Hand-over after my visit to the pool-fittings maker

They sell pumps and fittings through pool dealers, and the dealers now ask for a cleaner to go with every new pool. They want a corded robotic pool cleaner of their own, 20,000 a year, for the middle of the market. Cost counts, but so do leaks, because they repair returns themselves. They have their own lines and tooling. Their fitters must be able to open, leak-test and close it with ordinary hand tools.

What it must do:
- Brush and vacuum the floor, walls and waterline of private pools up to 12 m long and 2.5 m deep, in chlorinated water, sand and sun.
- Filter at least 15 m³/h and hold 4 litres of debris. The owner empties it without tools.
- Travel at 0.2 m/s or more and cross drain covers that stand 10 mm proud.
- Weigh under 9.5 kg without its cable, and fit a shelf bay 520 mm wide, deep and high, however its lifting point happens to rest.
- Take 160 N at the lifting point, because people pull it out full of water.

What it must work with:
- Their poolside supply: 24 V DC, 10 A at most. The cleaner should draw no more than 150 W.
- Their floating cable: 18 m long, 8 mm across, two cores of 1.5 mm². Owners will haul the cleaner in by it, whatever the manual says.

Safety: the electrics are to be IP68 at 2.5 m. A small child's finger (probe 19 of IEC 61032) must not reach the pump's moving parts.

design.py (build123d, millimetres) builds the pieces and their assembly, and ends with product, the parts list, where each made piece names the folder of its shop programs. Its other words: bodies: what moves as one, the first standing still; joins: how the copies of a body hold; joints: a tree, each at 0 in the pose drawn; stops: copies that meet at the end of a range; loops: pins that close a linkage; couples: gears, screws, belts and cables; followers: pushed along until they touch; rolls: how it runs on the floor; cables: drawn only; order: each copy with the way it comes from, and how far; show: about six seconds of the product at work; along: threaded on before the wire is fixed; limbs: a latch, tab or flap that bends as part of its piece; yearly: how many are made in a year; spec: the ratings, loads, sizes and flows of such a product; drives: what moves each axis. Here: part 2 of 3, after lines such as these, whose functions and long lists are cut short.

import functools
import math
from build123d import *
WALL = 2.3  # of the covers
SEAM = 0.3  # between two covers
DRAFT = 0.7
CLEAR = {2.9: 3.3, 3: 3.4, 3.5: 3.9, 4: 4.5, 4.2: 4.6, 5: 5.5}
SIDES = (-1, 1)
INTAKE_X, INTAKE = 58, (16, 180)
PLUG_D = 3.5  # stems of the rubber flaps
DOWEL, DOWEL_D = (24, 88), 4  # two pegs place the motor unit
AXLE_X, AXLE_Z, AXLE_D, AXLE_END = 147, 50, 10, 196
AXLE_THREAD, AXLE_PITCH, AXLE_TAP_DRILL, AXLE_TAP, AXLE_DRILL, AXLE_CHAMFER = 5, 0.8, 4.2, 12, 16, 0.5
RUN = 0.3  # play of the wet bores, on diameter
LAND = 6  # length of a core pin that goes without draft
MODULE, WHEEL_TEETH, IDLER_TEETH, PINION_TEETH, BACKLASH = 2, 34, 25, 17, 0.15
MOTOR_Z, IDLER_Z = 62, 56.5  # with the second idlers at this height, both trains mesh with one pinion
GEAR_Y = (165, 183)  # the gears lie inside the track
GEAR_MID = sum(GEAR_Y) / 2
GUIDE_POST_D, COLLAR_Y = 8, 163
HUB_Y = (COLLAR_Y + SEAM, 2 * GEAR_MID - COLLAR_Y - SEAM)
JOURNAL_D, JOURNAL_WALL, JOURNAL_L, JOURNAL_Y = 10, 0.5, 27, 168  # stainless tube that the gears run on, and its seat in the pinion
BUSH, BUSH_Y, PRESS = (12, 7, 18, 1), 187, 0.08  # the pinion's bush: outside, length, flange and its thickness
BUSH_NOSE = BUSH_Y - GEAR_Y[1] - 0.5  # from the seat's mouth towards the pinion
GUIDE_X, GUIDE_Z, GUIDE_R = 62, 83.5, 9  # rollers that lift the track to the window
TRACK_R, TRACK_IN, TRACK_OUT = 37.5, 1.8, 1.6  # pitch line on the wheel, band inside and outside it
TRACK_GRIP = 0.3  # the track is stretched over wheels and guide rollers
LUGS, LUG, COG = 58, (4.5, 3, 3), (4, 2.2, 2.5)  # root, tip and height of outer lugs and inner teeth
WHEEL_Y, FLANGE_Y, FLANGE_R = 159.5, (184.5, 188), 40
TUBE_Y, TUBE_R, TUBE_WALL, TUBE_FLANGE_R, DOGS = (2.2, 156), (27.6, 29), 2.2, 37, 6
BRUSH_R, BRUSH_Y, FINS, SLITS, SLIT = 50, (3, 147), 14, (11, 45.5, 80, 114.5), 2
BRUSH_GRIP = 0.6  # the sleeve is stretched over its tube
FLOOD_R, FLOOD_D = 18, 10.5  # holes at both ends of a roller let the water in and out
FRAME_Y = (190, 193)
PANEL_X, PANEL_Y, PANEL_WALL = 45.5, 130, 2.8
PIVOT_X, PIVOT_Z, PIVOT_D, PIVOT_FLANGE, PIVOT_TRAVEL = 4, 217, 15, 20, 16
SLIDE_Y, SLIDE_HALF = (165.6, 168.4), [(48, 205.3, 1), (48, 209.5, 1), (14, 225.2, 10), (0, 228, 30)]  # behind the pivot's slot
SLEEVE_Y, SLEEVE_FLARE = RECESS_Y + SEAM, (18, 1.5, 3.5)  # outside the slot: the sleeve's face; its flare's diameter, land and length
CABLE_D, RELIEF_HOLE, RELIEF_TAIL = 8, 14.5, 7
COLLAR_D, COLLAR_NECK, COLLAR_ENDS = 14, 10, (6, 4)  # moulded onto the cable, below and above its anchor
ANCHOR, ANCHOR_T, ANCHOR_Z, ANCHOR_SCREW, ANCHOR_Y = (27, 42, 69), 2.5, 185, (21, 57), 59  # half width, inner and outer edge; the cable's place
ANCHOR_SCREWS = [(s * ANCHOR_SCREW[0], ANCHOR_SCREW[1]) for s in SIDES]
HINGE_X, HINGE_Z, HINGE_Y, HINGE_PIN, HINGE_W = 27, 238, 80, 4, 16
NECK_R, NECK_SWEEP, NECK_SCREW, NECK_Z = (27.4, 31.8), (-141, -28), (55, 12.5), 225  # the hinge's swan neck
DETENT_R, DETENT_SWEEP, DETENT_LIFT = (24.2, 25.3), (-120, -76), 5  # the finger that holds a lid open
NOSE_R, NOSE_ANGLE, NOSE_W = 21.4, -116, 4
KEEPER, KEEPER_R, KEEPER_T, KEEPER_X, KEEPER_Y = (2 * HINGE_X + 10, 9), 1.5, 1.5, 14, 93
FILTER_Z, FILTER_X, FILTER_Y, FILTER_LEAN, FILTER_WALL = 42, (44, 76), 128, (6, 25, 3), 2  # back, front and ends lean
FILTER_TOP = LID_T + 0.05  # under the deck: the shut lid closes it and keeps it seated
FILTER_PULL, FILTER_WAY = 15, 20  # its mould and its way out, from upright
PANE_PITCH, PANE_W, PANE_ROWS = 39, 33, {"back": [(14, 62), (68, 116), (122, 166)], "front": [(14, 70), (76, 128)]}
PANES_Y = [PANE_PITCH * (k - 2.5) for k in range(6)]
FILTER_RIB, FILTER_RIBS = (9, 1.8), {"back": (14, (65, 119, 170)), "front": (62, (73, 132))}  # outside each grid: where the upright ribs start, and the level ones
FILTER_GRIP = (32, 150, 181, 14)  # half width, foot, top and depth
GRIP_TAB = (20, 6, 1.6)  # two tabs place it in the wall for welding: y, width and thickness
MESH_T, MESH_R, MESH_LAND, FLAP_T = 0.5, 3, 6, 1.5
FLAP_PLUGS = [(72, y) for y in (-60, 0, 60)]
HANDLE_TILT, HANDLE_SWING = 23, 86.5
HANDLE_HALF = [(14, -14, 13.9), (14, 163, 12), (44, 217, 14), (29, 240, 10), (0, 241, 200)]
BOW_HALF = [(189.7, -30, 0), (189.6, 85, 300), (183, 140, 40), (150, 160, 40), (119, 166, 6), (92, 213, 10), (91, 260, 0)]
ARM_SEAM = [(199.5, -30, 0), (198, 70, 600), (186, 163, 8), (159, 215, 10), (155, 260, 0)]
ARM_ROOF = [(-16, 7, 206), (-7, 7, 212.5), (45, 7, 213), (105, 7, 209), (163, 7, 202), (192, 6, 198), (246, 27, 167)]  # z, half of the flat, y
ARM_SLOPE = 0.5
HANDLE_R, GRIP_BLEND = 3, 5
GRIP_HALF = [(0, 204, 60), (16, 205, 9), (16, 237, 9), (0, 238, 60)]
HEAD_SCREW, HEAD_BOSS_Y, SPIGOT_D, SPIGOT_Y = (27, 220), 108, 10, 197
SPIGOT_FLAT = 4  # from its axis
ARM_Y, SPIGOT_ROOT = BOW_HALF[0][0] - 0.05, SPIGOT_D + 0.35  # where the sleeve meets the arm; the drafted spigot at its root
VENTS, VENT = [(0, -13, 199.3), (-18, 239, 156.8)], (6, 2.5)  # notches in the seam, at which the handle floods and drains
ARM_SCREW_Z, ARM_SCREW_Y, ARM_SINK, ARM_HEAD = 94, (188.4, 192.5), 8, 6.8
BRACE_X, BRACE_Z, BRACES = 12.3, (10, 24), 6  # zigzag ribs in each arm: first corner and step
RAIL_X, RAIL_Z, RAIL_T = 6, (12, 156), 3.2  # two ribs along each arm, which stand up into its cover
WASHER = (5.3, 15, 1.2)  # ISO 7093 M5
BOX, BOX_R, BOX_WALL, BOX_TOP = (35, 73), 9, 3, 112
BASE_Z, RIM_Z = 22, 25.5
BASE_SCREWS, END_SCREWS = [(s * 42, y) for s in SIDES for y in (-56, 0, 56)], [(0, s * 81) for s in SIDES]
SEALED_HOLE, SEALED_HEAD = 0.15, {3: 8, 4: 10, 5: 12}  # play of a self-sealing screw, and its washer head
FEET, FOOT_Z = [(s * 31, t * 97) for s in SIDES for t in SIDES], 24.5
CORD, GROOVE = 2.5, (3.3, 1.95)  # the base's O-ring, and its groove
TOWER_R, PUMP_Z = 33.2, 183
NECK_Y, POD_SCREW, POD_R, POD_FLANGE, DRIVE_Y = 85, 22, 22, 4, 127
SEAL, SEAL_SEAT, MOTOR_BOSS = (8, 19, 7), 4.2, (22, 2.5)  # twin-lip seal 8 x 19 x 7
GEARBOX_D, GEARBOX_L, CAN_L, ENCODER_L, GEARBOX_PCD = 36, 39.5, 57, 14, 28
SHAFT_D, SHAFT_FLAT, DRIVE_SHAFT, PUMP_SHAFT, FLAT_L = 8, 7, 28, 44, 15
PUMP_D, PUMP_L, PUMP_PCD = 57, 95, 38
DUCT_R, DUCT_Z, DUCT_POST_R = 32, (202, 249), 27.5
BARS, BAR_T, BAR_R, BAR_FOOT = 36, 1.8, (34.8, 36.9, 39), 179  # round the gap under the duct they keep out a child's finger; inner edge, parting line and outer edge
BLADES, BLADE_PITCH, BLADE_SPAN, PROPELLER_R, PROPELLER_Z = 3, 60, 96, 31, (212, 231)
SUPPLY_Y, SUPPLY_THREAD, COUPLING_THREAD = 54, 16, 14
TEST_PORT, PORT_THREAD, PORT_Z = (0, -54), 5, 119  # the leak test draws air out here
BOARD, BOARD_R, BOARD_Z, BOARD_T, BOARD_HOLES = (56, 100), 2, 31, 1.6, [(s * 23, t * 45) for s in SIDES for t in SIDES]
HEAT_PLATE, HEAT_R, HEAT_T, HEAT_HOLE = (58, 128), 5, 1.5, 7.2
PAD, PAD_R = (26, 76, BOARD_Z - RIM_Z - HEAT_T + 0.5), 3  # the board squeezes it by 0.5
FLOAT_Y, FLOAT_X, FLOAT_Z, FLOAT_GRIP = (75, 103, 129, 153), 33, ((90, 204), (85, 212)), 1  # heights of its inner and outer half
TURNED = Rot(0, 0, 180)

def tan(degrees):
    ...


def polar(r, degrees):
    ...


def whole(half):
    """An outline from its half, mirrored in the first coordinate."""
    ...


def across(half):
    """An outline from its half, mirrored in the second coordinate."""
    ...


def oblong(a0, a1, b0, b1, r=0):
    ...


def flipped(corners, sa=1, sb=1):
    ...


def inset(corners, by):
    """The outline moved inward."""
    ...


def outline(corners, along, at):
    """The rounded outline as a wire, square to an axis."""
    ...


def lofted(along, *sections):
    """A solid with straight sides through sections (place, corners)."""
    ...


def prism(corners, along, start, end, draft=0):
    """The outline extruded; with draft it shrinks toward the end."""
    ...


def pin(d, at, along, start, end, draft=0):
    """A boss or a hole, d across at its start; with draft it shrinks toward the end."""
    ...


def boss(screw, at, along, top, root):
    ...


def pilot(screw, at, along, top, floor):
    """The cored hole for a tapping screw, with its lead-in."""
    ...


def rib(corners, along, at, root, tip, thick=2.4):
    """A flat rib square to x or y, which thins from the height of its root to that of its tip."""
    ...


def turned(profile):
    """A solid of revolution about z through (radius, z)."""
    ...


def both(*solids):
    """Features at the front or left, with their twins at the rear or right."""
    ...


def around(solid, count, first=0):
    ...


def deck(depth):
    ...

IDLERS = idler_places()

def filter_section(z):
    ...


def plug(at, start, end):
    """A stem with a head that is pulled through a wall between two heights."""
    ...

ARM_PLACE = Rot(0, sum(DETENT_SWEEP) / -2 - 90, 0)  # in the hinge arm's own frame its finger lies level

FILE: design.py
def make_hinge_arm():
    """A swan neck that swings round the top panel's edge; its origin is the hinge's axis. Wide open, the nose on its finger has snapped over the panel's ledge."""
    (r0, r1), (leg, end), (tip, root) = NECK_R, NECK_SWEEP, DETENT_SWEEP
    x, z, reach = NECK_SCREW[0] - HINGE_X, NECK_Z - HINGE_Z, NECK_SCREW[1] + 4
    at = lambda r, angle, y: Vector(polar(r, angle)[0], y, polar(r, angle)[1])
    arc = lambda r, a, b, y: Edge.make_three_point_arc(at(r, a, y), at(r, (a + b) / 2, y), at(r, b, y))
    closed = lambda *arcs: Wire([e for a, b in zip(arcs, arcs[1:] + arcs) for e in (a, Edge.make_line(a @ 1, b @ 0))])
    drafted = lambda view: Solid.make_loft([view(y, abs(y) * tan(0.55)) for y in (-HINGE_W / 2, 0, HINGE_W / 2)], ruled=True)

    def neck(y, less):
        half, inner, outer = (r1 - r0) / 2 - less, r0 + less, r1 - less
        knee, heel = leg + math.degrees(math.asin(half / inner)), leg - math.degrees(math.asin(half / outer))
        view = closed(arc(half, leg + 270, leg + 90, y), arc(inner, knee, end, y), arc(outer, end, heel, y))
        return Face(view).fillet_2d(1.5 + less, view.vertices().sort_by_distance(at(inner, knee, y))[:1]).outer_wire()

    def finger(y, less):
        turn = math.degrees(less / r0)
        return closed(arc(DETENT_R[0] + less, tip + turn, root + 6 - turn, y), arc(r0 + 1, root + 6 - turn, root + turn, y), arc(DETENT_R[1] - less, root + turn, tip + turn, y))

    nose = prism(across([(DETENT_R[0] + 0.5, 1.6, 0), (NOSE_R + 1.4, 1.6, 0), (NOSE_R, 0.2, 0)]), "y", -NOSE_W / 2, NOSE_W / 2).rotate(Axis.Y, -NOSE_ANGLE)
    pads = [prism(oblong(x - 7, x + 4.5, z - 2.62, z + 0.12), "y", 0, s * reach, 0.55) for s in SIDES]
    slots = [prism(oblong(x - CLEAR[3.5] / 2, x + CLEAR[3.5] / 2, s * (NECK_SCREW[1] - CLEAR[3.5] / 2), s * 25, 1.9), "z", z - 3, z + 1) for s in SIDES]
    own = lambda solids: [s.moved(ARM_PLACE.inverse()) for s in solids]
    with BuildPart() as arm:
        add(own([drafted(neck), drafted(finger), nose, *pads]))
        add(pin(HINGE_PIN, (0, 0), "y", -HINGE_W / 2 - 5, HINGE_W / 2 + 5))
        add(own(slots), mode=Mode.SUBTRACT)
    return arm.part


# ---- Handle

def arm_outline(depth, draft):
    """The handle's side view, drawn out along y; with draft it shrinks toward the middle, or outward if negative."""
    corners = inset(whole(HANDLE_HALF), depth)
    return prism(corners, "y", 200, 85, draft) if draft >= 0 else prism(corners, "y", 150, 220, -draft)


def bow(depth):
    """The opening between the arms."""
    corners = inset(whole(BOW_HALF), -depth)
    wide = inset(corners, -50 * tan(1.5))
    return lofted("x", (-50, wide), (0, corners), (50, wide))


def handle_quarter():
    """The front of the left arm, head and grip, with the round along its inner edge and the grip's blend."""
    corners, slope = whole(BOW_HALF), 50 * tan(1.5)
    arm = (arm_outline(0, 0) - lofted("x", (-50, inset(corners, slope)), (50, inset(corners, -slope)))).solid()
    flanks = [edge for face in arm.faces() if abs(face.normal_at().Y) < 0.001 and face.geom_type != GeomType.BSPLINE for edge in face.edges()]
    arm = arm.fillet(HANDLE_R, [edge for edge in flanks if flanks.count(edge) == 1 and edge.center().Y < 199])
    side = (arm + prism(whole(GRIP_HALF), "y", 0, 110)).solid()
    roots = [edge for face in side.faces() if face.bounding_box().min.Y < 1 for edge in face.edges() if edge.bounding_box().min.Y > 80]
    return side.fillet(GRIP_BLEND, roots).split(Plane.YZ)


def beyond_seam(gap=0):
    return prism(inset(ARM_SEAM + [(260, 260, 0), (260, -30, 0)], -gap), "x", -70, 70)


def arm_roof(depth):
    return lofted("z", *[(z, whole([(55, 100, 0), (55, y - depth * 1.15 - (55 - flat) * ARM_SLOPE, 0), (flat, y - depth * 1.15, 0)])) for z, flat, y in ARM_ROOF])


@functools.cache
def handle_room(depth):
    """The hollow of the left head and arm, and of half the grip."""
    return (arm_outline(depth, 0.5) - bow(depth)) + prism(inset(whole(GRIP_HALF), depth), "y", 100, 1.2, 0.5)


def brace(a, b, top=215, thick=2.5):
    """A rib in the left arm's channel, between two points of its side view."""
    a, b = Vector(*a), Vector(*b)
    n = (b - a).normalized().rotate(Axis.Z, 90) * thick / 2
    return (prism([(p.X, p.Y, 0) for p in (a - n, b - n, b + n, a + n)], "y", 160, top, 0.55) - bow(WALL / 2)) & arm_roof(WALL + 0.6)


def spigot_flat(play, start, end, draft=0):
    """What is taken off a pivot pin's spigot, along y."""
    return prism(oblong(SPIGOT_FLAT + play / 2, SPIGOT_D, -SPIGOT_D, SPIGOT_D), "y", start, end, draft)


def spigot_hole(grow=0):
    return pin(SPIGOT_D + 0.1 + grow, (0, 0), "y", 187, 200, -0.55) - spigot_flat(0.1 + grow, 187, 200, 0.55)


def vents(grow=0):
    left = [prism(oblong(x - VENT[0] / 2 - grow, x + VENT[0] / 2 + grow, z - 3, z + 3), "y", y - VENT[1] - grow, y + 2, -1) for x, z, y in VENTS]
    return left, [notch.mirror(Plane.XZ) for notch in left]


def moulded_handle():
    zigzag = [(BRACE_X * (-1) ** (k + 1), BRACE_Z[0] + k * BRACE_Z[1]) for k in range(BRACES + 1)]
    at_pivot = [((-BRACE_X, 0), (BRACE_X, 0)), ((0, 0), (0, BRACE_Z[0] + BRACE_Z[1] / 2)), *(((s * RAIL_X, 0), (s * RAIL_X, RAIL_Z[0] + 1)) for s in SIDES)]
    braces = [brace(a, b) for a, b in zip(zigzag, zigzag[1:])] + [brace(a, b, SPIGOT_Y - 0.3, RAIL_T) for a, b in at_pivot]
    with BuildPart() as handle:
        add(handle_quarter())
        mirror(about=Plane.YZ)
        mirror(about=Plane.XZ)
        add(both(handle_room(WALL)), mode=Mode.SUBTRACT)
        add(both(*[boss(3.5, (s * HEAD_SCREW[0], HEAD_SCREW[1]), "y", HEAD_BOSS_Y, 93.8) for s in SIDES], pin(WASHER[1], (0, 0), "y", SPIGOT_Y, 190.5, -1), pin(10.5, (0, ARM_SCREW_Z), "y", ARM_SCREW_Y[1], ARM_SCREW_Y[0] + 1.5, -1)))
        add(both(*braces))
        add(both(beyond_seam() - prism(oblong(-RAIL_X, RAIL_X, *RAIL_Z), "y", 170, 220)), mode=Mode.SUBTRACT)
        add(both(*[brace(*((s * RAIL_X, z) for z in RAIL_Z), thick=RAIL_T) for s in SIDES]))
        holes = [pilot(3.5, (s * HEAD_SCREW[0], HEAD_SCREW[1]), "y", HEAD_BOSS_Y, 95.5) for s in SIDES] + [pin(8.2, (0, ARM_SCREW_Z), "y", ARM_SCREW_Y[1], 215, -1)]
        add(both(*holes, spigot_hole(), pin(CLEAR[3.5], (0, ARM_SCREW_Z), "y", 180, 200)) + sum(vents(), []), mode=Mode.SUBTRACT)
    return handle.part


def make_handle():
    with BuildPart() as handle:
        add(moulded_handle())
        add(both(pin(ARM_SINK + 1, (0, ARM_SCREW_Z), "y", ARM_SCREW_Y[0] - 0.5, ARM_SCREW_Y[0] + 3, 45)), mode=Mode.SUBTRACT)
    return handle.part


@functools.cache
def arm_cover_body(depth):
    return arm_outline(depth - 0.4, -0.6) & arm_roof(depth)


def make_arm_cover():
    with BuildPart() as cover:
        add((arm_cover_body(0) - arm_cover_body(WALL)) & beyond_seam())
        add(boss(3.5, (0, ARM_SCREW_Z), "y", ARM_SCREW_Y[1], 208.3))
        add(pilot(3.5, (0, ARM_SCREW_Z), "y", ARM_SCREW_Y[1], 207), mode=Mode.SUBTRACT)
        for at in ((s * HEAD_SCREW[0], HEAD_SCREW[1]) for s in SIDES):
            add(pin(11, at, "y", HEAD_BOSS_Y, 190, -DRAFT) & arm_roof(WALL / 2))
            add([pin(7.4, at, "y", HEAD_BOSS_Y + 2.5, 195, -DRAFT), pin(CLEAR[3.5], at, "y", HEAD_BOSS_Y, HEAD_BOSS_Y + 3)], mode=Mode.SUBTRACT)
    return cover.part


def make_handle_float():
    with BuildPart() as foam:
        add(prism(whole([(11, 170, 2), (33, 209, 2), (19.5, 210, 2), (19.5, 237.5, 3)]), "y", 175, 96, 1))
        add([bow(WALL + 0.1), prism(oblong(-60, 60, 160, 250), "y", 80, 200) - arm_roof(WALL + 0.2)], mode=Mode.SUBTRACT)
    return foam.part


def make_pivot_pin():
    """Its flange lies behind the slide, inside the shoulder, and its spigot runs through the sleeve into the arm; the flat holds it while its screw is driven."""
    inner, tip = SLIDE_Y[0] - SEAM, SPIGOT_Y - 0.2
    with BuildPart() as pivot:
        add(turned([(4.4, inner - 2.5), (PIVOT_FLANGE / 2, inner - 2.5), (PIVOT_FLANGE / 2, inner), (PIVOT_D / 2, inner), (PIVOT_D / 2 - 0.06, SLEEVE_Y), (SPIGOT_ROOT / 2, SLEEVE_Y), (SPIGOT_D / 2, ARM_Y),
                    (SPIGOT_D / 2 - 0.08, tip - 0.5), (SPIGOT_D / 2 - 0.6, tip), (0, tip), (0, ARM_Y - 3), (2.2, ARM_Y - 3), (2.4, SLEEVE_Y - 3), (4.3, SLEEVE_Y - 3)]))
        add([pilot(4.2, (0, 0), "z", tip, ARM_Y - 4), spigot_flat(0, ARM_Y - 0.5, tip + 1, -0.55).rotate(Axis.X, 90)], mode=Mode.SUBTRACT)
    return pivot.part


def make_pivot_sleeve():
    """Clamped between pin and arm. Its flare lies against the outside of the slot, so that the pin keeps slide and lock from going inward."""
    (flare, land, length), root = SLEEVE_FLARE, (SPIGOT_ROOT + 0.1) / 2
    with BuildPart() as sleeve:
        add(turned([(root + 0.4, SLEEVE_Y), (flare / 2, SLEEVE_Y), (flare / 2 - 0.05, SLEEVE_Y + land), (PIVOT_D / 2, SLEEVE_Y + length), (PIVOT_D / 2 - 0.2, ARM_Y),
                    ((SPIGOT_D + 0.1) / 2, ARM_Y), (root, SLEEVE_Y + 0.4)]))
    return sleeve.part


# ---- Running gear: z is the distance from the robot's middle plane

def gear_outline(teeth, z, less):
    """Involute teeth of 20 degrees, one of them on +x."""
    pitch = MODULE * teeth / 2
    base, tip, root = pitch * math.cos(math.radians(20)), pitch + MODULE - less, pitch - 1.25 * MODULE - less
    involute = lambda r: math.tan(math.acos(min(base / r, 1))) - math.acos(min(base / r, 1))
    half = lambda r: math.degrees((math.pi * MODULE / 2 - BACKLASH - 2.2 * less) / (2 * pitch) + involute(pitch) - involute(r))
    low, edges = max(base, root + 0.3), []
    at = lambda r, angle: Vector(*polar(r, angle), z)
    for k in range(teeth):
        a, b, foot = 360 * k / teeth, 360 * (k + 1) / teeth, half(low) + 0.3
        edges += [Edge.make_line(at(root, a - foot), at(low, a - half(low))), Edge.make_three_point_arc(*(at(r, a - half(r)) for r in (low, pitch, tip))),
                  Edge.make_line(at(tip, a - half(tip)), at(tip, a + half(tip))), Edge.make_three_point_arc(*(at(r, a + half(r)) for r in (tip, pitch, low))),
                  Edge.make_line(at(low, a + half(low)), at(root, a + foot)), Edge.make_line(at(root, a + foot), at(root, b - foot))]
    return Wire(edges)


def toothed(teeth, start, end):
    """A gear blank with half a degree of draft from start to end."""
    return Solid.make_loft([gear_outline(teeth, start, 0), gear_outline(teeth, end, abs(end - start) * tan(0.5))], ruled=True)


def spoke(r0, r1, root, tip, thick=2):
    return rib(oblong(r0, r1, min(root, tip), max(root, tip)), "y", 0, root, tip, thick)


def bore(d, start, waist, end, land=0):
    """A plain bore with a lead-in at each end; it is cored from both ends, and is d across where the pins meet and for a land to each side."""
    r0, r1 = (d / 2 + (abs(waist - z) - land) * tan(0.55) for z in (start, end))
    return turned([(0, start), (r0 + 0.5, start), (r0, start + 0.5), *((d / 2, z) for z in sorted({waist - land, waist + land})), (r1, end - 0.5), (r1 + 0.5, end), (0, end)])


def flood_holes(start, end):
    return around(pin(FLOOD_D, (FLOOD_R, 0), "z", start, end), DOGS)


def shaft_flat(play, start, end, draft=0):
    """What is taken off a motor's shaft; the flat faces +x."""
    return prism(oblong(SHAFT_FLAT - (SHAFT_D - play) / 2, SHAFT_D, -SHAFT_D, SHAFT_D), "z", start, end, draft)


def shaft_seat(floor, mouth, play, land=0):
    """The bore for a flatted shaft: it has its size at the floor and for a straight land, then draft and a lead-in."""
    lengths = [(floor, floor - land, 0), (floor - land, mouth, 0.55)]
    seat = [pin(SHAFT_D + play, (0, 0), "z", start, end, -draft) - shaft_flat(play, start, end, draft) for start, end, draft in lengths if start != end]
    return pin(SHAFT_D + 1.2, (0, 0), "z", mouth, mouth + 1.7, 45).fuse(*seat)


def dog(grow):
    """A dog on the wheel's spigot, or its notch in the roller's tube."""
    inner = TUBE_R[1] - TUBE_WALL - 1.3 - grow
    return prism(oblong(inner, TUBE_R[1] + 0.1 + grow, -1.6 - grow / 3, 1.6 + grow / 3), "z", WHEEL_Y + 0.5, TUBE_Y[1] - 3.5 - grow, 1.5)


def make_wheel():
    """Its teeth mesh with the track and with the last idler; its dogs drive the roller's tube."""
    y0, y1 = FLANGE_Y
    rim, spigot, hub = MODULE * (WHEEL_TEETH / 2 - 1.25) - 3, TUBE_R[1] - TUBE_WALL - 0.3, AXLE_D / 2 + 3
    with BuildPart() as wheel:
        add(toothed(WHEEL_TEETH, y0, WHEEL_Y))
        add(turned([(0, y0), (FLANGE_R - 1, y0), (FLANGE_R, y0 + 1), (FLANGE_R, y1 - 1), (FLANGE_R - 1, y1), (0, y1)]))
        add(turned([(0, WHEEL_Y + 1), (spigot, WHEEL_Y + 1), (spigot - 0.15, WHEEL_Y - 14), (spigot - 0.8, WHEEL_Y - 15), (0, WHEEL_Y - 15)]))
        add(turned([(hub, WHEEL_Y + 3), (rim, WHEEL_Y + 3), (rim + 0.4, y1), (hub - 0.4, y1)]), mode=Mode.SUBTRACT)
        add(turned([(hub - 0.3, WHEEL_Y - 15), (spigot - 2.2, WHEEL_Y - 15), (spigot - 2.5, WHEEL_Y), (hub, WHEEL_Y)]), mode=Mode.SUBTRACT)
        add(pin(2 * hub - 0.8, (0, 0), "z", y1, FRAME_Y[0] - SEAM, 1))
        add(around(spoke(hub - 1, rim + 1, WHEEL_Y + 2, y1 - 2), DOGS, 180 / DOGS))
        add(around(dog(-0.15), DOGS, 180 / DOGS))
        add([bore(AXLE_D + RUN, WHEEL_Y - 15, GEAR_MID, FRAME_Y[0] - SEAM), *flood_holes(WHEEL_Y - 1, WHEEL_Y + 4)], mode=Mode.SUBTRACT)
    return wheel.part


def make_idler():
    """Its hub is alike at both ends: every other one goes on turned round, so that the drafts of two meshing gears cancel."""
    y0, y1 = GEAR_Y
    rim, hub, mid = MODULE * (IDLER_TEETH / 2 - 1.25) - 2.8, JOURNAL_D / 2 + 2.6, GEAR_MID
    with BuildPart() as idler:
        add(toothed(IDLER_TEETH, y0, y1))
        add([turned([(hub - 0.15, end), (rim + 0.15, end), (rim, web), (hub, web)]) for end, web in ((y0, mid - 1.3), (y1, mid + 1.3))], mode=Mode.SUBTRACT)
        add([pin(2 * hub - 0.4, (0, 0), "z", face, end, 1) for face, end in zip((y0 + 1, y1 - 1), HUB_Y)])
        add(around(spoke(hub - 1, rim + 1, mid, y1 - 2, 1.8), 5) + around(spoke(hub - 1, rim + 1, mid, y0 + 2, 1.8), 5))
        add(bore(JOURNAL_D + RUN, HUB_Y[0], mid, HUB_Y[1], LAND), mode=Mode.SUBTRACT)
    return idler.part


def make_journal():
    with BuildPart() as journal:
        with BuildSketch():
            Circle(JOURNAL_D / 2)
            Circle(JOURNAL_D / 2 - JOURNAL_WALL, mode=Mode.SUBTRACT)
        extrude(amount=JOURNAL_L)
    return journal.part


def moulded_pinion():
    """Its hub sits on the motor's shaft, and a journal pressed into its other end runs in the side frame."""
    y0, y1 = GEAR_Y
    end, rim, hub, r = DRIVE_Y + DRIVE_SHAFT, MODULE * (PINION_TEETH / 2 - 1.25) - 2.8, JOURNAL_D / 2 + 2.6, JOURNAL_D / 2
    with BuildPart() as pinion:
        add(toothed(PINION_TEETH, y0, y1))
        add(pin(14, (0, 0), "z", y0, end - FLAT_L + 0.5, 0.5))
        add(turned([(hub, JOURNAL_Y), (rim, JOURNAL_Y), (rim + 0.2, y1), (hub - 0.2, y1)]), mode=Mode.SUBTRACT)
        add(around(spoke(hub - 1, rim + 1, JOURNAL_Y - 1, y1 - 2, 1.8), 5, 36))
        add(turned([(0, end + 3), (4.2, end + 3), (4.4, JOURNAL_Y), (r - 0.35, JOURNAL_Y), (r - 0.15, y1 - 0.6), (r + 0.45, y1), (0, y1)]), mode=Mode.SUBTRACT)
        add([shaft_seat(end, end - FLAT_L + 0.5, 0.05, LAND), pin(CLEAR[4], (0, 0), "z", end, end + 3)], mode=Mode.SUBTRACT)
    return pinion.part


def make_pinion():
    with BuildPart() as pinion:
        add(moulded_pinion())
        add(pin(JOURNAL_D - PRESS, (0, 0), "z", JOURNAL_Y, GEAR_Y[1]), mode=Mode.SUBTRACT)  # the journal's seat is reamed
    return pinion.part


def make_pinion_bush():
    """Pressed into the side frame, its bore closes to the play of the other wet bores. Its nose faces the pinion's hub, which keeps it in its seat."""
    d, length, flange, thick = BUSH
    r = (JOURNAL_D + RUN + PRESS) / 2
    with BuildPart() as bush:
        add(turned([(r, thick - length), (d / 2 - 0.3, thick - length), (d / 2, thick - length + 0.8), (d / 2, 0), (flange / 2, 0), (flange / 2, thick), (d / 2 + 0.6, thick),
                    (d / 2 + 0.5, BUSH_NOSE), (r + 0.5, BUSH_NOSE), (r + 0.1, BUSH_NOSE - 0.5), (r, 0)]))
    return bush.part


def make_guide_roller():
    y0, (start, end) = GEAR_Y[0], HUB_Y
    hub = GUIDE_POST_D / 2 + 1.8
    with BuildPart() as roller:
        add(turned([(0, start), (hub, start), (hub + 0.1, y0 - 0.5), (GUIDE_R, y0 - 0.5), (GUIDE_R - 0.18, end), (0, end)]))
        add(turned([(hub + 0.1, y0 + 9), (GUIDE_R - 1.9, y0 + 9), (GUIDE_R - 1.8, end), (hub, end)]), mode=Mode.SUBTRACT)
        add(bore(GUIDE_POST_D + RUN, start, GEAR_MID, end), mode=Mode.SUBTRACT)
    return roller.part


def track_line(out=0):
    """The track's pitch line round wheels and guide rollers, from the middle of its lower run forward."""
    guide = GUIDE_R + TRACK_IN + COG[2] - TRACK_GRIP
    dx, dz = AXLE_X - GUIDE_X, GUIDE_Z - AXLE_Z
    up = math.degrees(math.atan2(dz, -dx) - math.acos((TRACK_R - guide) / math.hypot(dx, dz)))
    arcs = [(AXLE_X, AXLE_Z, TRACK_R, -90, up), (GUIDE_X, GUIDE_Z, guide, up, 90), (-GUIDE_X, GUIDE_Z, guide, 90, 180 - up), (-AXLE_X, AXLE_Z, TRACK_R, 180 - up, 270)]
    start = here = Vector(0, AXLE_Z - TRACK_R - out)
    edges = []
    for x, z, r, a, b in arcs:
        points = [Vector(x, z) + Vector(*polar(r + out, angle)) for angle in (a, (a + b) / 2, b)]
        edges += [Edge.make_line(here, points[0]), Edge.make_three_point_arc(*points)]
        here = points[-1]
    return edges + [Edge.make_line(here, start)]


TRACK_LENGTH = sum(e.length for e in track_line())
COGS = round(TRACK_LENGTH / (2 * math.pi * TRACK_R / WHEEL_TEETH))


def track_teeth(count, foot, size, way):
    root, tip, high = size
    for k in range(count):
        s = k * TRACK_LENGTH / count
        for edge in track_line():
            if s <= edge.length:
                break
            s -= edge.length
        p, t = edge.position_at(s / edge.length), edge.tangent_at(s / edge.length)
        n = Vector(t.Y, -t.X) * way
        yield Face(Wire.make_polygon([p + t * a + n * b for a, b in ((-root / 2, foot - 0.5), (root / 2, foot - 0.5), (tip / 2, foot + high), (-tip / 2, foot + high))[::-way]]))


def make_track():
    """The gears drive both its wheels, so it carries no drive."""
    with BuildPart() as track:
        with BuildSketch(Plane.XY.offset(GEAR_Y[0])):
            add(Face(Wire(track_line(TRACK_OUT)), [Wire(track_line(-TRACK_IN))]))
            add([*track_teeth(LUGS, TRACK_OUT, LUG, 1), *track_teeth(COGS, TRACK_IN, COG, -1)])
        extrude(amount=GEAR_Y[1] - GEAR_Y[0], dir=(0, 0, 1))
    return track.part


def tube_r(y):
    return TUBE_R[0] + (TUBE_R[1] - TUBE_R[0]) * (y - TUBE_Y[0]) / (TUBE_Y[1] - TUBE_Y[0])


def tube_keys(grow=0):
    y0, y1 = TUBE_Y[0], TUBE_Y[1] + 1
    return around(lofted("z", *[(y, oblong(tube_r(y) - 1, tube_r(y) + 1.1 + grow, -half - grow, half + grow)) for y, half in ((y0, 0.7), (y1, 2.2))]), 2)


def make_roller_tube():
    y0, y1, end, hub = *TUBE_Y, WHEEL_Y - SEAM, AXLE_D / 2 + 2.5
    r0, r1 = TUBE_R
    with BuildPart() as tube:
        add(turned([(0, y0), (r0 - 0.8, y0), (r0, y0 + 0.8), (r1, y1), (TUBE_FLANGE_R - 1, y1), (TUBE_FLANGE_R, y1 + 1), (TUBE_FLANGE_R, end), (r1 - TUBE_WALL + 0.5, end), (r1 - TUBE_WALL, end - 1),
                    (r0 - TUBE_WALL, y0 + 2.5), (hub + 0.2, y0 + 2.5), (hub, y0 + 15), (0, y0 + 15)]))
        add([key & prism(oblong(-40, 40, -40, 40), "z", y0 + 1, y1 + 1) for key in tube_keys()])
        add([bore(AXLE_D + RUN, y0, y0 + 1.2, y0 + 15), *flood_holes(y0 - 1, y0 + 3), *around(dog(0.45), DOGS, 180 / DOGS)], mode=Mode.SUBTRACT)
    return tube.part


def make_brush():
    y0, y1 = BRUSH_Y
    sleeve, root = 2.4, TUBE_R[1] + 4
    fin = prism([(TUBE_R[1] + 0.6, -1.3, 0), (BRUSH_R, -0.7, 0.6), (BRUSH_R, 0.7, 0.6), (TUBE_R[1] + 0.6, 1.3, 0)], "z", y0, y1 - 1)
    fin = fin.cut(*[prism([(root, y - SLIT / 2 + 0.2, 0), (BRUSH_R + 1, y - SLIT / 2 - 0.2, 0), (BRUSH_R + 1, y + SLIT / 2 + 0.2, 0), (root, y + SLIT / 2 - 0.2, 0)], "y", -2, 2) for y in SLITS])
    with BuildPart() as brush:
        add(turned([(tube_r(y0) - BRUSH_GRIP, y0), (root + 0.5, y0), (root + 0.5, y0 + 2.5), (tube_r(y0) + sleeve, y0 + 2.6), (tube_r(y1) + sleeve, y1 - 3.2), (BRUSH_R - 1.2, y1 - 2.8),
                    (BRUSH_R - 0.4, y1 - 2), (BRUSH_R - 0.4, y1 - 0.8), (BRUSH_R - 1.2, y1), (tube_r(y1) - BRUSH_GRIP, y1)]))
        add(around(fin, FINS))
        add(tube_keys(0.1), mode=Mode.SUBTRACT)
    return brush.part


def make_roller_ring():
    y0, y1, r, rim = BRUSH_Y[1], TUBE_Y[1], TUBE_R[1] + 0.1, BRUSH_R - 0.5
    with BuildPart() as ring:
        add(turned([(r + 0.1, y0), (r + 2.6, y0), (r + 2.8, y1 - 2.4), (TUBE_FLANGE_R, y1 - 2.4), (rim - 4.3, y0 + 4.2), (rim - 4.1, y0), (rim - 2.2, y0), (rim - 2, y0 + 2.5), (rim - 0.7, y0 + 2.5),
                    (rim, y0 + 3.2), (rim, y0 + 5), (rim - 1, y0 + 6), (TUBE_FLANGE_R + 0.5, y1), (r, y1)]))
        add(around(prism(oblong(r - 1, r + 1.2, -2.4, 2.4), "z", y1, y0, -1), 2), mode=Mode.SUBTRACT)  # for the tube's keys
    return ring.part


def make_axle():
    with BuildPart() as axle:
        Cylinder(AXLE_D / 2, 2 * AXLE_END)
        chamfer(axle.edges().filter_by(GeomType.CIRCLE), AXLE_CHAMFER)
        r, tip = AXLE_TAP_DRILL / 2, AXLE_TAP_DRILL / 2 / tan(70)
        hole = turned([(0, AXLE_END), (AXLE_THREAD / 2, AXLE_END), (AXLE_THREAD / 2, AXLE_END - AXLE_TAP), (r, AXLE_END - AXLE_TAP), (r, AXLE_END - AXLE_DRILL), (0, AXLE_END - AXLE_DRILL - tip)])
        add([hole, hole.mirror(Plane.XY)], mode=Mode.SUBTRACT)
    return axle.part


# ---- Filters

FILTER_PLACE = Pos(FILTER_X[0], 0, FILTER_Z) * Rot(0, FILTER_PULL, 0)  # the basket's own z is the pull of its mould


def basket(depth):
    low, high = ((z, inset(filter_section(z), depth * 1.05)) for z in (FILTER_Z + depth, 260))
    side, end = ([(low[1][0][k], low[0], 0), (low[1][2][k], low[0], 0), (high[1][2][k], high[0], 0), (high[1][0][k], high[0], 0)] for k in (0, 1))
    body = (prism(side, "y", -200, 200) & prism(end, "x", 0, 250)).solid()
    return body.fillet(low[1][0][2], body.edges().sort_by(Axis.Z)[4:8])


def filter_wall(which):
    """The outer face of the back or front wall: x across, y up the wall, z into the basket at the back and out of it at the front."""
    k = ("back", "front").index(which)
    lean = math.radians(FILTER_LEAN[k])
    return Location(Plane((FILTER_X[k], 0, FILTER_Z), x_dir=(0, 1, 0), z_dir=(math.cos(lean), 0, -math.sin(lean))))


def filter_openings(which):
    rows, out = PANE_ROWS[which], 1 if which == "front" else -1
    panes = [(y, *row) for y in PANES_Y for row in rows if not (which == "back" and row == rows[-1] and abs(y) < PANE_W)]
    return [prism(oblong(y - PANE_W / 2, y + PANE_W / 2, low, high, 2), "z", out * 0.5, -out * 3, 12).moved(filter_wall(which)) for y, low, high in panes]


def filter_rib(which, x0, x1, y0, y1, run_out):
    """A rib outside a grid, which leans along the way of its slide; its ends run out by (sides, foot)."""
    k, high = ("back", "front").index(which), FILTER_RIB[0]
    out, lean, less = (-1, 1)[k], abs(FILTER_LEAN[k] - FILTER_PULL), high * tan(1)
    up, (sides, foot) = high * tan(lean), run_out
    top = oblong(x0 + less + sides, x1 - less - sides, y0 + up + less + foot, y1 + up - less)
    return lofted("z", (-out * 0.2, oblong(x0, x1, y0, y1)), (out * high, top)).moved(filter_wall(which))


def filter_ribs(which):
    (start, levels), half, reach = FILTER_RIBS[which], FILTER_RIB[1] / 2, PANES_Y[-1] + PANE_W / 2 + 3
    upright = [filter_rib(which, y + PANE_PITCH / 2 - half, y + PANE_PITCH / 2 + half, start, levels[-1], (0, 30)) for y in PANES_Y[:-1]]
    return upright + [filter_rib(which, -reach, reach, y - half, y + half, (25, 0)) for y in levels]


def grip_tabs(grow=0):
    (y, width, thick), level = GRIP_TAB, FILTER_GRIP[2] - FILTER_WALL / 2
    return [inset(oblong(s * y - width / 2, s * y + width / 2, level - thick / 2, level + thick / 2), -grow) for s in SIDES]


def make_filter_basket():
    x0, x1, floor = INTAKE_X - INTAKE[0] / 2, INTAKE_X + INTAKE[0] / 2, (FILTER_Z - 0.2, FILTER_Z + FILTER_WALL + 0.2)
    mouth = [prism(oblong(x0, x1, -INTAKE[1] / 2, INTAKE[1] / 2, 3), "z", *floor, FILTER_PULL + 1), *[pin(PLUG_D + 1, at, "z", *floor, FILTER_PULL + 1) for at in FLAP_PLUGS]]
    slots = [prism(corners, "z", -0.5, 3, 12).moved(filter_wall("back")) for corners in grip_tabs(0.65)]
    own = lambda solids: [s.moved(FILTER_PLACE.inverse()) for s in solids]
    with BuildPart() as frame:
        add(own([basket(0) & deck(FILTER_TOP)]))
        add(own([basket(FILTER_WALL)]), mode=Mode.SUBTRACT)
        add(own(filter_openings("back") + filter_openings("front") + mouth + slots), mode=Mode.SUBTRACT)
        add(own(filter_ribs("back") + filter_ribs("front")))
    return frame.part


def filter_lining(which):
    """The inner face of the back or front wall, with the axes of its outer face."""
    k = ("back", "front").index(which)
    inner = inset(filter_section(FILTER_Z), FILTER_WALL * 1.05)[k][0]
    return filter_wall(which) * Pos(0, 0, (inner - FILTER_X[k]) * math.cos(math.radians(FILTER_LEAN[k])))


def make_filter_grip():
    """A hood on the back wall, open below for the fingers."""
    half, foot, top, depth = FILTER_GRIP
    with BuildPart() as grip:
        add(prism(oblong(-half, half, foot - 10, top, 3), "z", 0, depth, 1.5))
        fillet(grip.edges().group_by(Axis.Z)[-1], 2.4)
        add(prism(oblong(-half + FILTER_WALL, half - FILTER_WALL, foot - 20, top - FILTER_WALL, 1), "z", 0, depth - FILTER_WALL, 1.5), mode=Mode.SUBTRACT)
        add(prism(oblong(-half - 1, half + 1, foot - 20, foot), "z", 0, depth + 1, -1.5), mode=Mode.SUBTRACT)
        add([prism(corners, "z", 0, -FILTER_WALL, 2) for corners in grip_tabs()])
    return grip.part


def mesh_outline(which):
    """The cloth lies inside its grid, where the flow presses it on; at the back it leaves room for the grip."""
    rows, half = PANE_ROWS[which], PANES_Y[-1] + PANE_W / 2 + MESH_LAND
    low, high = rows[0][0] - MESH_LAND, rows[-1][1] + MESH_LAND
    notch = [(FILTER_GRIP[0] + 3, high, MESH_R), (FILTER_GRIP[0] + 3, rows[-1][0] + 2, MESH_R)] if which == "back" else []
    return whole([(half, low, MESH_R), (half, high, MESH_R), *notch])


def mesh_place(which):
    return filter_lining(which) * Pos(0, 0, -MESH_T if which == "front" else 0)


def mesh(which):
    with BuildPart() as cloth:
        with BuildSketch():
            add(Face(outline(mesh_outline(which), "z", 0)))
        extrude(amount=MESH_T, dir=(0, 0, 1))
    return cloth.part


def make_back_mesh():
    return mesh("back")


def make_front_mesh():
    return mesh("front")


def make_intake_flap():
    floor = FILTER_Z + FILTER_WALL
    with BuildPart() as flap:
        add(prism(oblong(INTAKE_X - INTAKE[0] / 2 - 2, FLAP_PLUGS[0][0] + 2.6, -INTAKE[1] / 2 - 3, INTAKE[1] / 2 + 3, 2), "z", floor, floor + FLAP_T))
        add([plug(at, floor, FILTER_Z) for at in FLAP_PLUGS])
    return flap.part

# ---- Sealed motor unit

def box_outline(depth=0):
    return inset(oblong(-BOX[0], BOX[0], -BOX[1], BOX[1], BOX_R), depth)


def housing_body(depth):
    return prism(box_outline(depth), "z", RIM_Z, BOX_TOP - depth, 0.6) + pin(2 * (TOWER_R - depth), (0, 0), "z", BOX_TOP - BOX_WALL - 1, PUMP_Z + BOX_WALL - depth, 0.55)


def seal_boss(face):
    return pin(SEAL[1] + 6.5, (0, 0), "z", face + SEAL_SEAT + SEAL[2] + 0.3, face + 1, -1)


def seal_bore(face):
    """From a motor's face outward: the seat of its centring boss, a shoulder, and the seal's bore with its lead-in."""
    top, r = face + SEAL_SEAT + SEAL[2] + 0.3, SEAL[1] / 2
    return turned([(0, face), (MOTOR_BOSS[0] / 2 + 0.05, face), (MOTOR_BOSS[0] / 2 + 0.05, face + MOTOR_BOSS[1] + 0.2), (6, face + MOTOR_BOSS[1] + 0.2), (6, face + SEAL_SEAT), (r, face + SEAL_SEAT), (r, top - 0.7), (r + 0.4, top), (0, top)])


POD_SCREWS = [(s * POD_SCREW, t * POD_SCREW) for s in SIDES for t in SIDES]
DUCT_POSTS = [polar(DUCT_POST_R, 45 + 90 * k) for k in range(4)]
PUMP_SCREWS = [polar(PUMP_PCD / 2, 90 * k) for k in range(4)]
GEARBOX_SCREWS = [polar(GEARBOX_PCD / 2, 45 + 90 * k) for k in range(4)]
CORD_LINE = box_outline(-0.3)
POD_RING = (45, 2)  # O-ring, bore and cord


def rim_flange(start, end):
    ears = [prism(oblong(math.copysign(BOX[0] - 1, x), x + math.copysign(4, x), y - 4.4, y + 4.4, 2.2), "z", start, end, DRAFT) for x, y in BASE_SCREWS]
    return prism(box_outline(-4), "z", start, end, DRAFT).fuse(*ears)


def end_ear(root):
    """In plan, the ear for the screw in the middle of each end."""
    return whole([(root, BOX[1] - 1, 0), (3.9, END_SCREWS[-1][1] + 3.7, 3)])


def make_motor_housing():
    wall = BOX[1] - 2.5
    with BuildPart() as housing:
        add([housing_body(0), rim_flange(RIM_Z, RIM_Z + 4), seal_boss(PUMP_Z)])
        add([boss(3.5, at, "z", RIM_Z + 12, RIM_Z + 3) for at in BASE_SCREWS] + [boss(3.5, at, "z", DUCT_Z[0], PUMP_Z + 2) for at in DUCT_POSTS])
        add(both(pin(2 * POD_R + 7.4, (0, MOTOR_Z), "y", NECK_Y, wall, -0.5), *[boss(3.5, (x, MOTOR_Z + z), "y", NECK_Y, wall) for x, z in POD_SCREWS]))
        add(both(prism(end_ear(4.1), "z", RIM_Z, MOTOR_Z - POD_R - 1.5)) + [pin(8.6, at, "z", ANCHOR_Z, BOX_TOP - 1, -2.5) for at in ANCHOR_SCREWS])
        add(pin(SEALED_HEAD[5] + 1, TEST_PORT, "z", PORT_Z, BOX_TOP - 1, -1))
        add([housing_body(BOX_WALL), *[pin(4.4, at, "z", ANCHOR_Z - 14, BOX_TOP - BOX_WALL - 1, -2.5) for at in ANCHOR_SCREWS]], mode=Mode.SUBTRACT)
        add(both(pin(2 * POD_R - 0.6, (0, MOTOR_Z), "y", NECK_Y, wall - 4, 0.5), pin(2 * POD_R, (0, MOTOR_Z), "y", NECK_Y, NECK_Y - 1, 30), *[pilot(3.5, (x, MOTOR_Z + z), "y", NECK_Y, NECK_Y - 11) for x, z in POD_SCREWS]), mode=Mode.SUBTRACT)
        add([pilot(3.5, at, "z", RIM_Z, RIM_Z + 10.5) for at in BASE_SCREWS + END_SCREWS] + [pilot(3.5, at, "z", DUCT_Z[0], PUMP_Z + 4) for at in DUCT_POSTS], mode=Mode.SUBTRACT)
        add([pilot(3.5, at, "z", ANCHOR_Z, ANCHOR_Z - 11.5) for at in ANCHOR_SCREWS] + both(prism(oblong(-2.2, 2.2, BOX[1] + 1.9, BOX[1] + 4.5, 0.5), "z", RIM_Z, RIM_Z + 11.5, 0.55)), mode=Mode.SUBTRACT)
        add([seal_bore(PUMP_Z), pin(SUPPLY_THREAD + 0.2, (0, SUPPLY_Y), "z", BOX_TOP - 4, BOX_TOP + 1), pin(PORT_THREAD, TEST_PORT, "z", PORT_Z, BOX_TOP - 4), *[pin(4 + SEALED_HOLE, at, "z", PUMP_Z - 1, PUMP_Z + 4) for at in PUMP_SCREWS]], mode=Mode.SUBTRACT)
    return housing.part


def make_housing_base():
    x, y = FEET[-1]
    with BuildPart() as base:
        add([rim_flange(RIM_Z, BASE_Z), *both(prism(end_ear(10), "z", RIM_Z, BASE_Z, DRAFT))])
        add(prism(inset(CORD_LINE, -3.1), "z", BASE_Z, BASE_Z - 1.5, 5) - prism(inset(CORD_LINE, 3.1), "z", BASE_Z, BASE_Z - 1.5, -5))  # makes up the wall under the groove
        add([prism(flipped(oblong(x - 12, x + 6, BOX[1] - 12, y + 5, 4), s, t), "z", RIM_Z, BASE_Z, DRAFT) for s in SIDES for t in SIDES])
        add([rib(whole([(y - 12, BASE_Z - 4, 0), (y - 4.5, BASE_Z, 0), (y - 4.5, BASE_Z + 1, 0)]), "x", s * x, BASE_Z, BASE_Z - 4, 2.6) for s in SIDES])  # stiffen the feet
        add([rib(oblong(-x, x, BASE_Z - 3.8, BASE_Z + 1), "y", s * (BOX[1] - 4), BASE_Z, BASE_Z - 4, 2.6) for s in SIDES])  # keep the O-ring squeezed at the ends
        add(prism(box_outline(BOX_WALL + 0.1), "z", RIM_Z, RIM_Z + 2.5, 5) - prism(box_outline(BOX_WALL + 1.9), "z", RIM_Z, RIM_Z + 2.5, -1))  # the lip that locates it
        add(prism(inset(CORD_LINE, -GROOVE[0] / 2), "z", RIM_Z - GROOVE[1], RIM_Z) - prism(inset(CORD_LINE, GROOVE[0] / 2), "z", RIM_Z - GROOVE[1], RIM_Z), mode=Mode.SUBTRACT)
        add([boss(2.9, at, "z", BOARD_Z, RIM_Z - 1) for at in BOARD_HOLES] + [pin(6.5, at, "z", BASE_Z + 1, BASE_Z - 1.5, 5) for at in BOARD_HOLES])
        add([pilot(2.9, at, "z", BOARD_Z, BOARD_Z - 8.6) for at in BOARD_HOLES] + [pin(CLEAR[3.5], at, "z", BASE_Z - 1, RIM_Z + 1) for at in BASE_SCREWS + END_SCREWS + FEET], mode=Mode.SUBTRACT)
        add([pin(7.4, at, "z", FOOT_Z, RIM_Z + 1) for at in FEET], mode=Mode.SUBTRACT)
        r, (a, b) = DOWEL_D / 2 + 0.05, DOWEL
        add([pin(2 * r, DOWEL, "z", BASE_Z - 1, RIM_Z + 1), prism(oblong(-a - r, -a + r, -b - r - 0.6, -b + r + 0.6, r - 0.05), "z", BASE_Z - 1, RIM_Z + 1)], mode=Mode.SUBTRACT)  # hole and slot for the chassis' pegs
    return base.part


def make_motor_pod():
    """z is the distance from the robot's middle plane."""
    top, r = DRIVE_Y + SEAL_SEAT + SEAL[2] + 0.3, POD_RING[0] / 2
    with BuildPart() as pod:
        add(prism(oblong(-POD_SCREW - 5, POD_SCREW + 5, -POD_SCREW - 5, POD_SCREW + 5, 5), "z", NECK_Y, NECK_Y + POD_FLANGE, 1))
        add(turned([(0, NECK_Y - 4), (POD_R - 1, NECK_Y - 4), (POD_R - 0.45, NECK_Y - 3), (POD_R - 0.4, NECK_Y + 1), (POD_R, NECK_Y + 1), (POD_R - 0.45, DRIVE_Y + 2), (POD_R - 1.5, DRIVE_Y + 3), (0, DRIVE_Y + 3)]))
        add([seal_boss(DRIVE_Y), *[pin(SEALED_HEAD[3] + 0.4, at, "z", top, DRIVE_Y + 1, -1) for at in GEARBOX_SCREWS]])
        add([pin(GEARBOX_D + 1, (0, 0), "z", DRIVE_Y, NECK_Y - 5, -0.55), seal_bore(DRIVE_Y)], mode=Mode.SUBTRACT)
        add(turned([(r - 0.1, NECK_Y), (r + 2.6, NECK_Y), (r + 2.6, NECK_Y + 1.55), (r - 0.1, NECK_Y + 1.55)]), mode=Mode.SUBTRACT)
        add([pin(3 + SEALED_HOLE, at, "z", top, DRIVE_Y - 1, -0.55) for at in GEARBOX_SCREWS] + [pin(CLEAR[3.5], at, "z", NECK_Y, NECK_Y + POD_FLANGE) for at in POD_SCREWS], mode=Mode.SUBTRACT)
    return pod.part


def make_pump_duct():
    z0, z1 = DUCT_Z
    with BuildPart() as duct:
        add(turned([(DUCT_R, z0 + 2.5), (DUCT_R + 1.8, z0), (DUCT_R + 4.6, z0), (DUCT_R + 4.6, z0 + 1.5), (DUCT_R + 2.9, z0 + 3), (DUCT_R + 2.4, z1), (DUCT_R + 0.5, z1)]))
        foot = prism(oblong(DUCT_POST_R - 4, DUCT_R + 4, -4, 4, 3), "z", z0, z0 + 2.5) - pin(CLEAR[3.5], (DUCT_POST_R, 0), "z", z0, z0 + 3)
        add(around(foot, 4, 45))
        (r0, r1, r2), low, high = BAR_R, BAR_FOOT + 1, z0 + 1
        add(around(rib(oblong(r0, r1 + 0.1, low, high), "y", 0, high, low, BAR_T), BARS))  # the mould's lower half forms the bars' inner edges,
        add(around(rib(oblong(r1 - 0.1, r2, low, high), "y", 0, low, high, BAR_T), BARS))  # and its upper half their outer ones
        add(turned([(r1 + 0.3, low + 1), (r1 + 0.35, BAR_FOOT), (r2 + 0.2, BAR_FOOT), (r2 + 0.15, low + 1)]))  # the ring that ties their ends
    return duct.part


def blade_ramp(r0, r1, low, high, start, end):
    """A right-handed screw surface between two angles, thickened from low to high."""
    rise = lambda angle: PROPELLER_Z[0] + 1.5 + BLADE_PITCH * angle / 360
    angles = [start + (end - start) * k / 8 for k in range(9)]
    return Solid.make_loft([Wire.make_polygon([(*polar(r, a), rise(a) + dz) for r, dz in ((r0, low), (r1, low), (r1, high), (r0, high))]) for a in angles])


def under_blades(r):
    """All that lies under the blades' middle surface, which is carried on to the next blade."""
    return around(blade_ramp(5.5, r, -50, 0, -8, 360 / BLADES - 7.5) & pin(3 * r, (0, 0), "z", 0, PROPELLER_Z[1] - 0.5), BLADES)


def make_propeller():
    z0, z1 = PROPELLER_Z
    end = PUMP_Z + PUMP_SHAFT
    with BuildPart() as propeller:
        add(pin(14, (0, 0), "z", z0, z1, DRAFT))
        for ramp in under_blades(9):  # under the blades the hub is drafted the other way
            add(pin(14.2, (0, 0), "z", z0, z1, -DRAFT) & ramp)
        add(around(blade_ramp(6, PROPELLER_R, -1.1, 1.1, 0, BLADE_SPAN), BLADES))
        add([shaft_seat(end, z0, -0.12), pin(CLEAR[4], (0, 0), "z", end, z1)], mode=Mode.SUBTRACT)  # its screw draws the tapered seat tight
    return propeller.part


def make_body_float():
    """A block of closed-cell foam on a saddle whose legs grip the motor pod; its post bears up against the top panel."""
    (y0, y1, y2, y3), r = FLOAT_Y, POD_R - FLOAT_GRIP
    saddle = [(r, MOTOR_Z + r, r - 0.1), (r, MOTOR_Z - 4, 10), (r - 4.5, MOTOR_Z - 16, 2), (r - 2, 40, 1), (FLOAT_X, 40, 3), (FLOAT_X, 196, 3), (22, 196, 3), (22, 250, 3)]
    with BuildPart() as foam:
        add([prism(whole(saddle), "y", (y1 + y2) / 2, y, 1) & deck(PANEL_WALL + SEAM) for y in (y1, y2)])
        add([prism(whole([(FLOAT_X + 4, low, 4), (FLOAT_X + 10, high, 4)]), "y", (y1 + y2) / 2, y, 1) for y, (low, high) in zip((y0, y3), FLOAT_Z)])
    return foam.part


def make_main_board():
    with BuildPart() as board:
        with BuildSketch():
            RectangleRounded(*BOARD, BOARD_R)
            with Locations(*BOARD_HOLES):
                Circle(1.6, mode=Mode.SUBTRACT)
        extrude(amount=BOARD_T)
    return board.part


def make_heat_plate():
    with BuildPart() as plate:
        with BuildSketch():
            RectangleRounded(*HEAT_PLATE, HEAT_R)
            with Locations(*BOARD_HOLES):
                Circle(HEAT_HOLE / 2, mode=Mode.SUBTRACT)
        extrude(amount=HEAT_T)
    return plate.part


def make_thermal_pad():
    with BuildPart() as pad:
        with BuildSketch():
            RectangleRounded(*PAD[:2], PAD_R)
        extrude(amount=PAD[2])
    return pad.part


# ---- Bought parts

def make_gearbox():
    with BuildPart() as box:
        add(pin(GEARBOX_D, (0, 0), "z", 0, -GEARBOX_L))
        chamfer(box.edges().filter_by(GeomType.CIRCLE), 0.4)
        add(pin(MOTOR_BOSS[0], (0, 0), "z", 0, MOTOR_BOSS[1]))
        add([pin(SHAFT_D + 0.2, (0, 0), "z", -7, 5), *[pin(3, at, "z", 0, -7) for at in GEARBOX_SCREWS]], mode=Mode.SUBTRACT)
    return box.part


def make_drive_motor():
    end = -GEARBOX_L - CAN_L
    with BuildPart() as motor:
        add(pin(GEARBOX_D - 0.2, (0, 0), "z", -GEARBOX_L, end))
        fillet(motor.edges().group_by(Axis.Z)[0], 1)
        add(pin(32, (0, 0), "z", end, end - ENCODER_L))  # Hall encoder under its cap
        add(prism(oblong(4.5, 9.5, -7.5, 7.5), "z", end - ENCODER_L, end - ENCODER_L - 4.5))  # six-way socket
    return motor.part


def motor_shaft(length):
    """Its end is chamfered and its flat runs out in a ramp, so that the seal's lips pass unhurt."""
    flat, foot = SHAFT_FLAT - SHAFT_D / 2, length - FLAT_L
    with BuildPart() as shaft:
        add(turned([(0, -7), (SHAFT_D / 2, -7), (SHAFT_D / 2, length - 2), (flat - 0.1, length), (0, length)]))
        add([prism([(flat, length, 0), (flat, foot + 1, 0), (flat + 2, foot - 3, 0), (flat + 2, length, 0)], "y", -SHAFT_D, SHAFT_D), pin(4, (0, 0), "z", length, length - 10)], mode=Mode.SUBTRACT)
    return shaft.part


def make_drive_shaft():
    return motor_shaft(DRIVE_SHAFT)


def make_pump_shaft():
    return motor_shaft(PUMP_SHAFT)


def make_pump_motor():
    with BuildPart() as motor:
        add(pin(PUMP_D, (0, 0), "z", 0, -PUMP_L))
        chamfer(motor.edges().filter_by(GeomType.CIRCLE), 1)
        add([pin(MOTOR_BOSS[0], (0, 0), "z", 0, MOTOR_BOSS[1]), pin(26, (0, 0), "z", -PUMP_L, -PUMP_L - 4)])  # bearing seats
        add([prism(oblong(-23.4, -22.6, s * 8 - 2.4, s * 8 + 2.4), "z", -PUMP_L, -PUMP_L - 6) for s in SIDES])  # terminals
        add([pin(SHAFT_D + 0.2, (0, 0), "z", -7, 5), *[pin(4, at, "z", 0, -9) for at in PUMP_SCREWS]], mode=Mode.SUBTRACT)
    return motor.part


def make_shaft_seal():
    r, out, w = SEAL[0] / 2, (SEAL[1] + 0.25) / 2, SEAL[2]  # its rubber jacket is 0.25 over the bore
    with BuildPart() as seal:
        add(turned([(r + 1.5, 0), (out - 0.4, 0), (out, 0.7), (out, w - 0.6), (out - 0.4, w), (out - 1.4, w), (out - 1.5, 2), (r + 2.2, 2), (r + 2.2, w - 0.6), (r + 1.4, w - 0.4), (r, 5), (r + 1.3, 2.4), (r, 0.8)]))
    return seal.part


def make_pod_ring():
    with BuildPart() as ring:
        Torus(sum(POD_RING) / 2, POD_RING[1] / 2)
    return ring.part


def make_base_ring():
    path = outline(CORD_LINE, "z", 0)
    with BuildPart() as ring:
        with BuildSketch(Plane(path @ 0, z_dir=path % 0)):
            Circle(CORD / 2)
        sweep(path=path)
    return ring.part


def hexagon(flats, start, end):
    return prism([(*polar(flats / math.sqrt(3), 60 * k), 0) for k in range(6)], "z", start, end)


def make_supply_socket():
    with BuildPart() as socket:
        add([pin(21, (0, 0), "z", 0, 1), hexagon(19, 1, 4), pin(SUPPLY_THREAD, (0, 0), "z", -9, 1), pin(COUPLING_THREAD, (0, 0), "z", 3, 13)])
        add([pin(2.4, (0, s * 3), "z", -8, -14) for s in SIDES])  # solder cups
        add(pin(10.5, (0, 0), "z", 13, 5).cut(prism(oblong(4, 6, -1, 1), "z", 4, 14), *[pin(1.6, (0, s * 3), "z", 4, 11) for s in SIDES]), mode=Mode.SUBTRACT)  # its key and its pins
    return socket.part


def make_supply_plug():
    with BuildPart() as cable_end:
        add(turned([(0, 5), (9.5, 5), (9.5, 17), (7.5, 18), (7, 30), (5, 40), (0, 40)]))
        add([pin(COUPLING_THREAD, (0, 0), "z", 4, 13), pin(CABLE_D, (0, 0), "z", 41, 36)], mode=Mode.SUBTRACT)
    return cable_end.part


def make_cable_collar():
    """Moulded onto the cable's sheath; its neck lies in the anchor."""
    (below, above), r, neck = COLLAR_ENDS, COLLAR_D / 2, COLLAR_NECK / 2
    with BuildPart() as collar:
        add(turned([(CABLE_D / 2, -below), (r - 1, -below), (r, 1 - below), (r, 0), (neck, 0), (neck, ANCHOR_T + 0.2), (r, ANCHOR_T + 0.2), (r - 1.5, ANCHOR_T + above), (CABLE_D / 2, ANCHOR_T + above)]))
    return collar.part


def make_socket_nut():
    with BuildPart() as nut:
        add(hexagon(22, 0, -5) - pin(SUPPLY_THREAD, (0, 0), "z", 1, -6))
    return nut.part


def make_desiccant():
    with BuildPart() as sachet:
        Box(40, 11, 8, align=(Align.CENTER, Align.CENTER, Align.MIN))
        fillet(sachet.edges().filter_by(Axis.X), 2)
    return sachet.part


def make_washer():
    with BuildPart() as washer:
        with BuildSketch():
            Circle(WASHER[1] / 2)
            Circle(WASHER[0] / 2, mode=Mode.SUBTRACT)
        extrude(amount=WASHER[2])
    return washer.part


def cross_recess(top, d):
    return [lofted("z", (top + 0.1, oblong(-a * d, a * d, -b * d, b * d)), (top - 0.5 * d, oblong(-0.15 * d, 0.15 * d, -0.15 * d, 0.15 * d))) for a, b in ((0.5, 0.12), (0.12, 0.5))]


@functools.cache
def make_tapping_screw(d, length):
    with BuildPart() as screw:
        add(turned([(0, -length), (0.1 * d, -length), (d / 2, 0.8 * d - length), (d / 2, 0), (0.95 * d, 0), (0.95 * d, 0.48 * d), (0.62 * d, 0.83 * d), (0, 0.83 * d)]))
        add(cross_recess(0.83 * d, d), mode=Mode.SUBTRACT)
    return screw.part


def make_arm_screw():
    d, length = 3.5, 13  # ISO 7050
    with BuildPart() as screw:
        add(turned([(0, -length), (0.1 * d, -length), (d / 2, 0.8 * d - length), (d / 2, (d - ARM_HEAD) / 2), (ARM_HEAD / 2, 0), (0, 0)]))
        add(cross_recess(0, d), mode=Mode.SUBTRACT)
    return screw.part


@functools.cache
def make_pan_screw(d, length, washer=0):
    head, high = {3: (5.6, 2.4), 4: (8, 3.1), 5: (9.5, 3.7)}[d]  # ISO 7045
    with BuildPart() as screw:
        add(turned([(0, -length), (0.38 * d, -length), (d / 2, 0.12 * d - length), (d / 2, 0), (head / 2, 0), (head / 2, 0.45 * high), (0.3 * head, high), (0, high)]))
        if washer:
            add(pin(washer, (0, 0), "z", 0, 0.27 * d))
        add(cross_recess(high, d), mode=Mode.SUBTRACT)
    return screw.part


# ---- Places. Of each pair the first is at the front or on the left.

PAIR = (Location(), TURNED)
LEFT_RIGHT = (1, -1)


def shaft_at(x, z, side, angle=0, y=0):
    """A piece that turns about y, its x at an angle up from forward."""
    c, s = polar(1, angle)
    return Location(Plane((x, side * y, z), x_dir=(c, 0, s), z_dir=(0, side, 0)))


def facing(at, out):
    """A screw with its head toward out."""
    return Location(Plane(at, z_dir=out))


def meshed(a, a_teeth, a_angle, b, b_teeth):
    """The angle of gear b in mesh with gear a."""
    line = math.degrees(math.atan2(b[1] - a[1], b[0] - a[0]))
    return line + 180 + ((line - a_angle) * a_teeth + 180) / b_teeth


COG_ANGLE = math.degrees((round((AXLE_X + 1.5 * TRACK_R) * COGS / TRACK_LENGTH) * TRACK_LENGTH / COGS - AXLE_X) / TRACK_R) - 90
WHEEL_ANGLE = min((COG_ANGLE + (k + 0.5) * 360 / WHEEL_TEETH for k in range(WHEEL_TEETH)), key=lambda a: abs(math.remainder(a - 90, 360 / FINS)))  # one fin on the floor
SECOND_ANGLE = meshed((AXLE_X, AXLE_Z), WHEEL_TEETH, WHEEL_ANGLE, IDLERS[1], IDLER_TEETH)
FIRST_ANGLE = meshed(IDLERS[1], IDLER_TEETH, SECOND_ANGLE, IDLERS[0], IDLER_TEETH)
PINION_ANGLE = meshed(IDLERS[0], IDLER_TEETH, FIRST_ANGLE, (0, MOTOR_Z), PINION_TEETH)
WHEELS = [shaft_at(x, AXLE_Z, s, angle) for s in LEFT_RIGHT for x, angle in ((AXLE_X, WHEEL_ANGLE), (-AXLE_X, 180 - WHEEL_ANGLE))]
TRAIN = [(s * x, z, angle if s > 0 else 180 - angle, way) for s in (1, -1) for (x, z), angle, way in zip(IDLERS, (FIRST_ANGLE, SECOND_ANGLE), (-1, 1))]  # the first idlers are turned round
PINIONS = [shaft_at(0, MOTOR_Z, s, PINION_ANGLE) for s in LEFT_RIGHT]
PODS = [side * shaft_at(0, MOTOR_Z, 1) for side in PAIR]
HANDLE = Pos(PIVOT_X, 0, PIVOT_Z) * Rot(0, -HANDLE_TILT, 0)
KEEPER_Z = HINGE_Z - (HINGE_PIN + RUN) / 2 - KEEPER_T
UP, DOWN, LEFT, RIGHT = (0, 0, 1), (0, 0, -1), (0, 1, 0), (0, -1, 0)
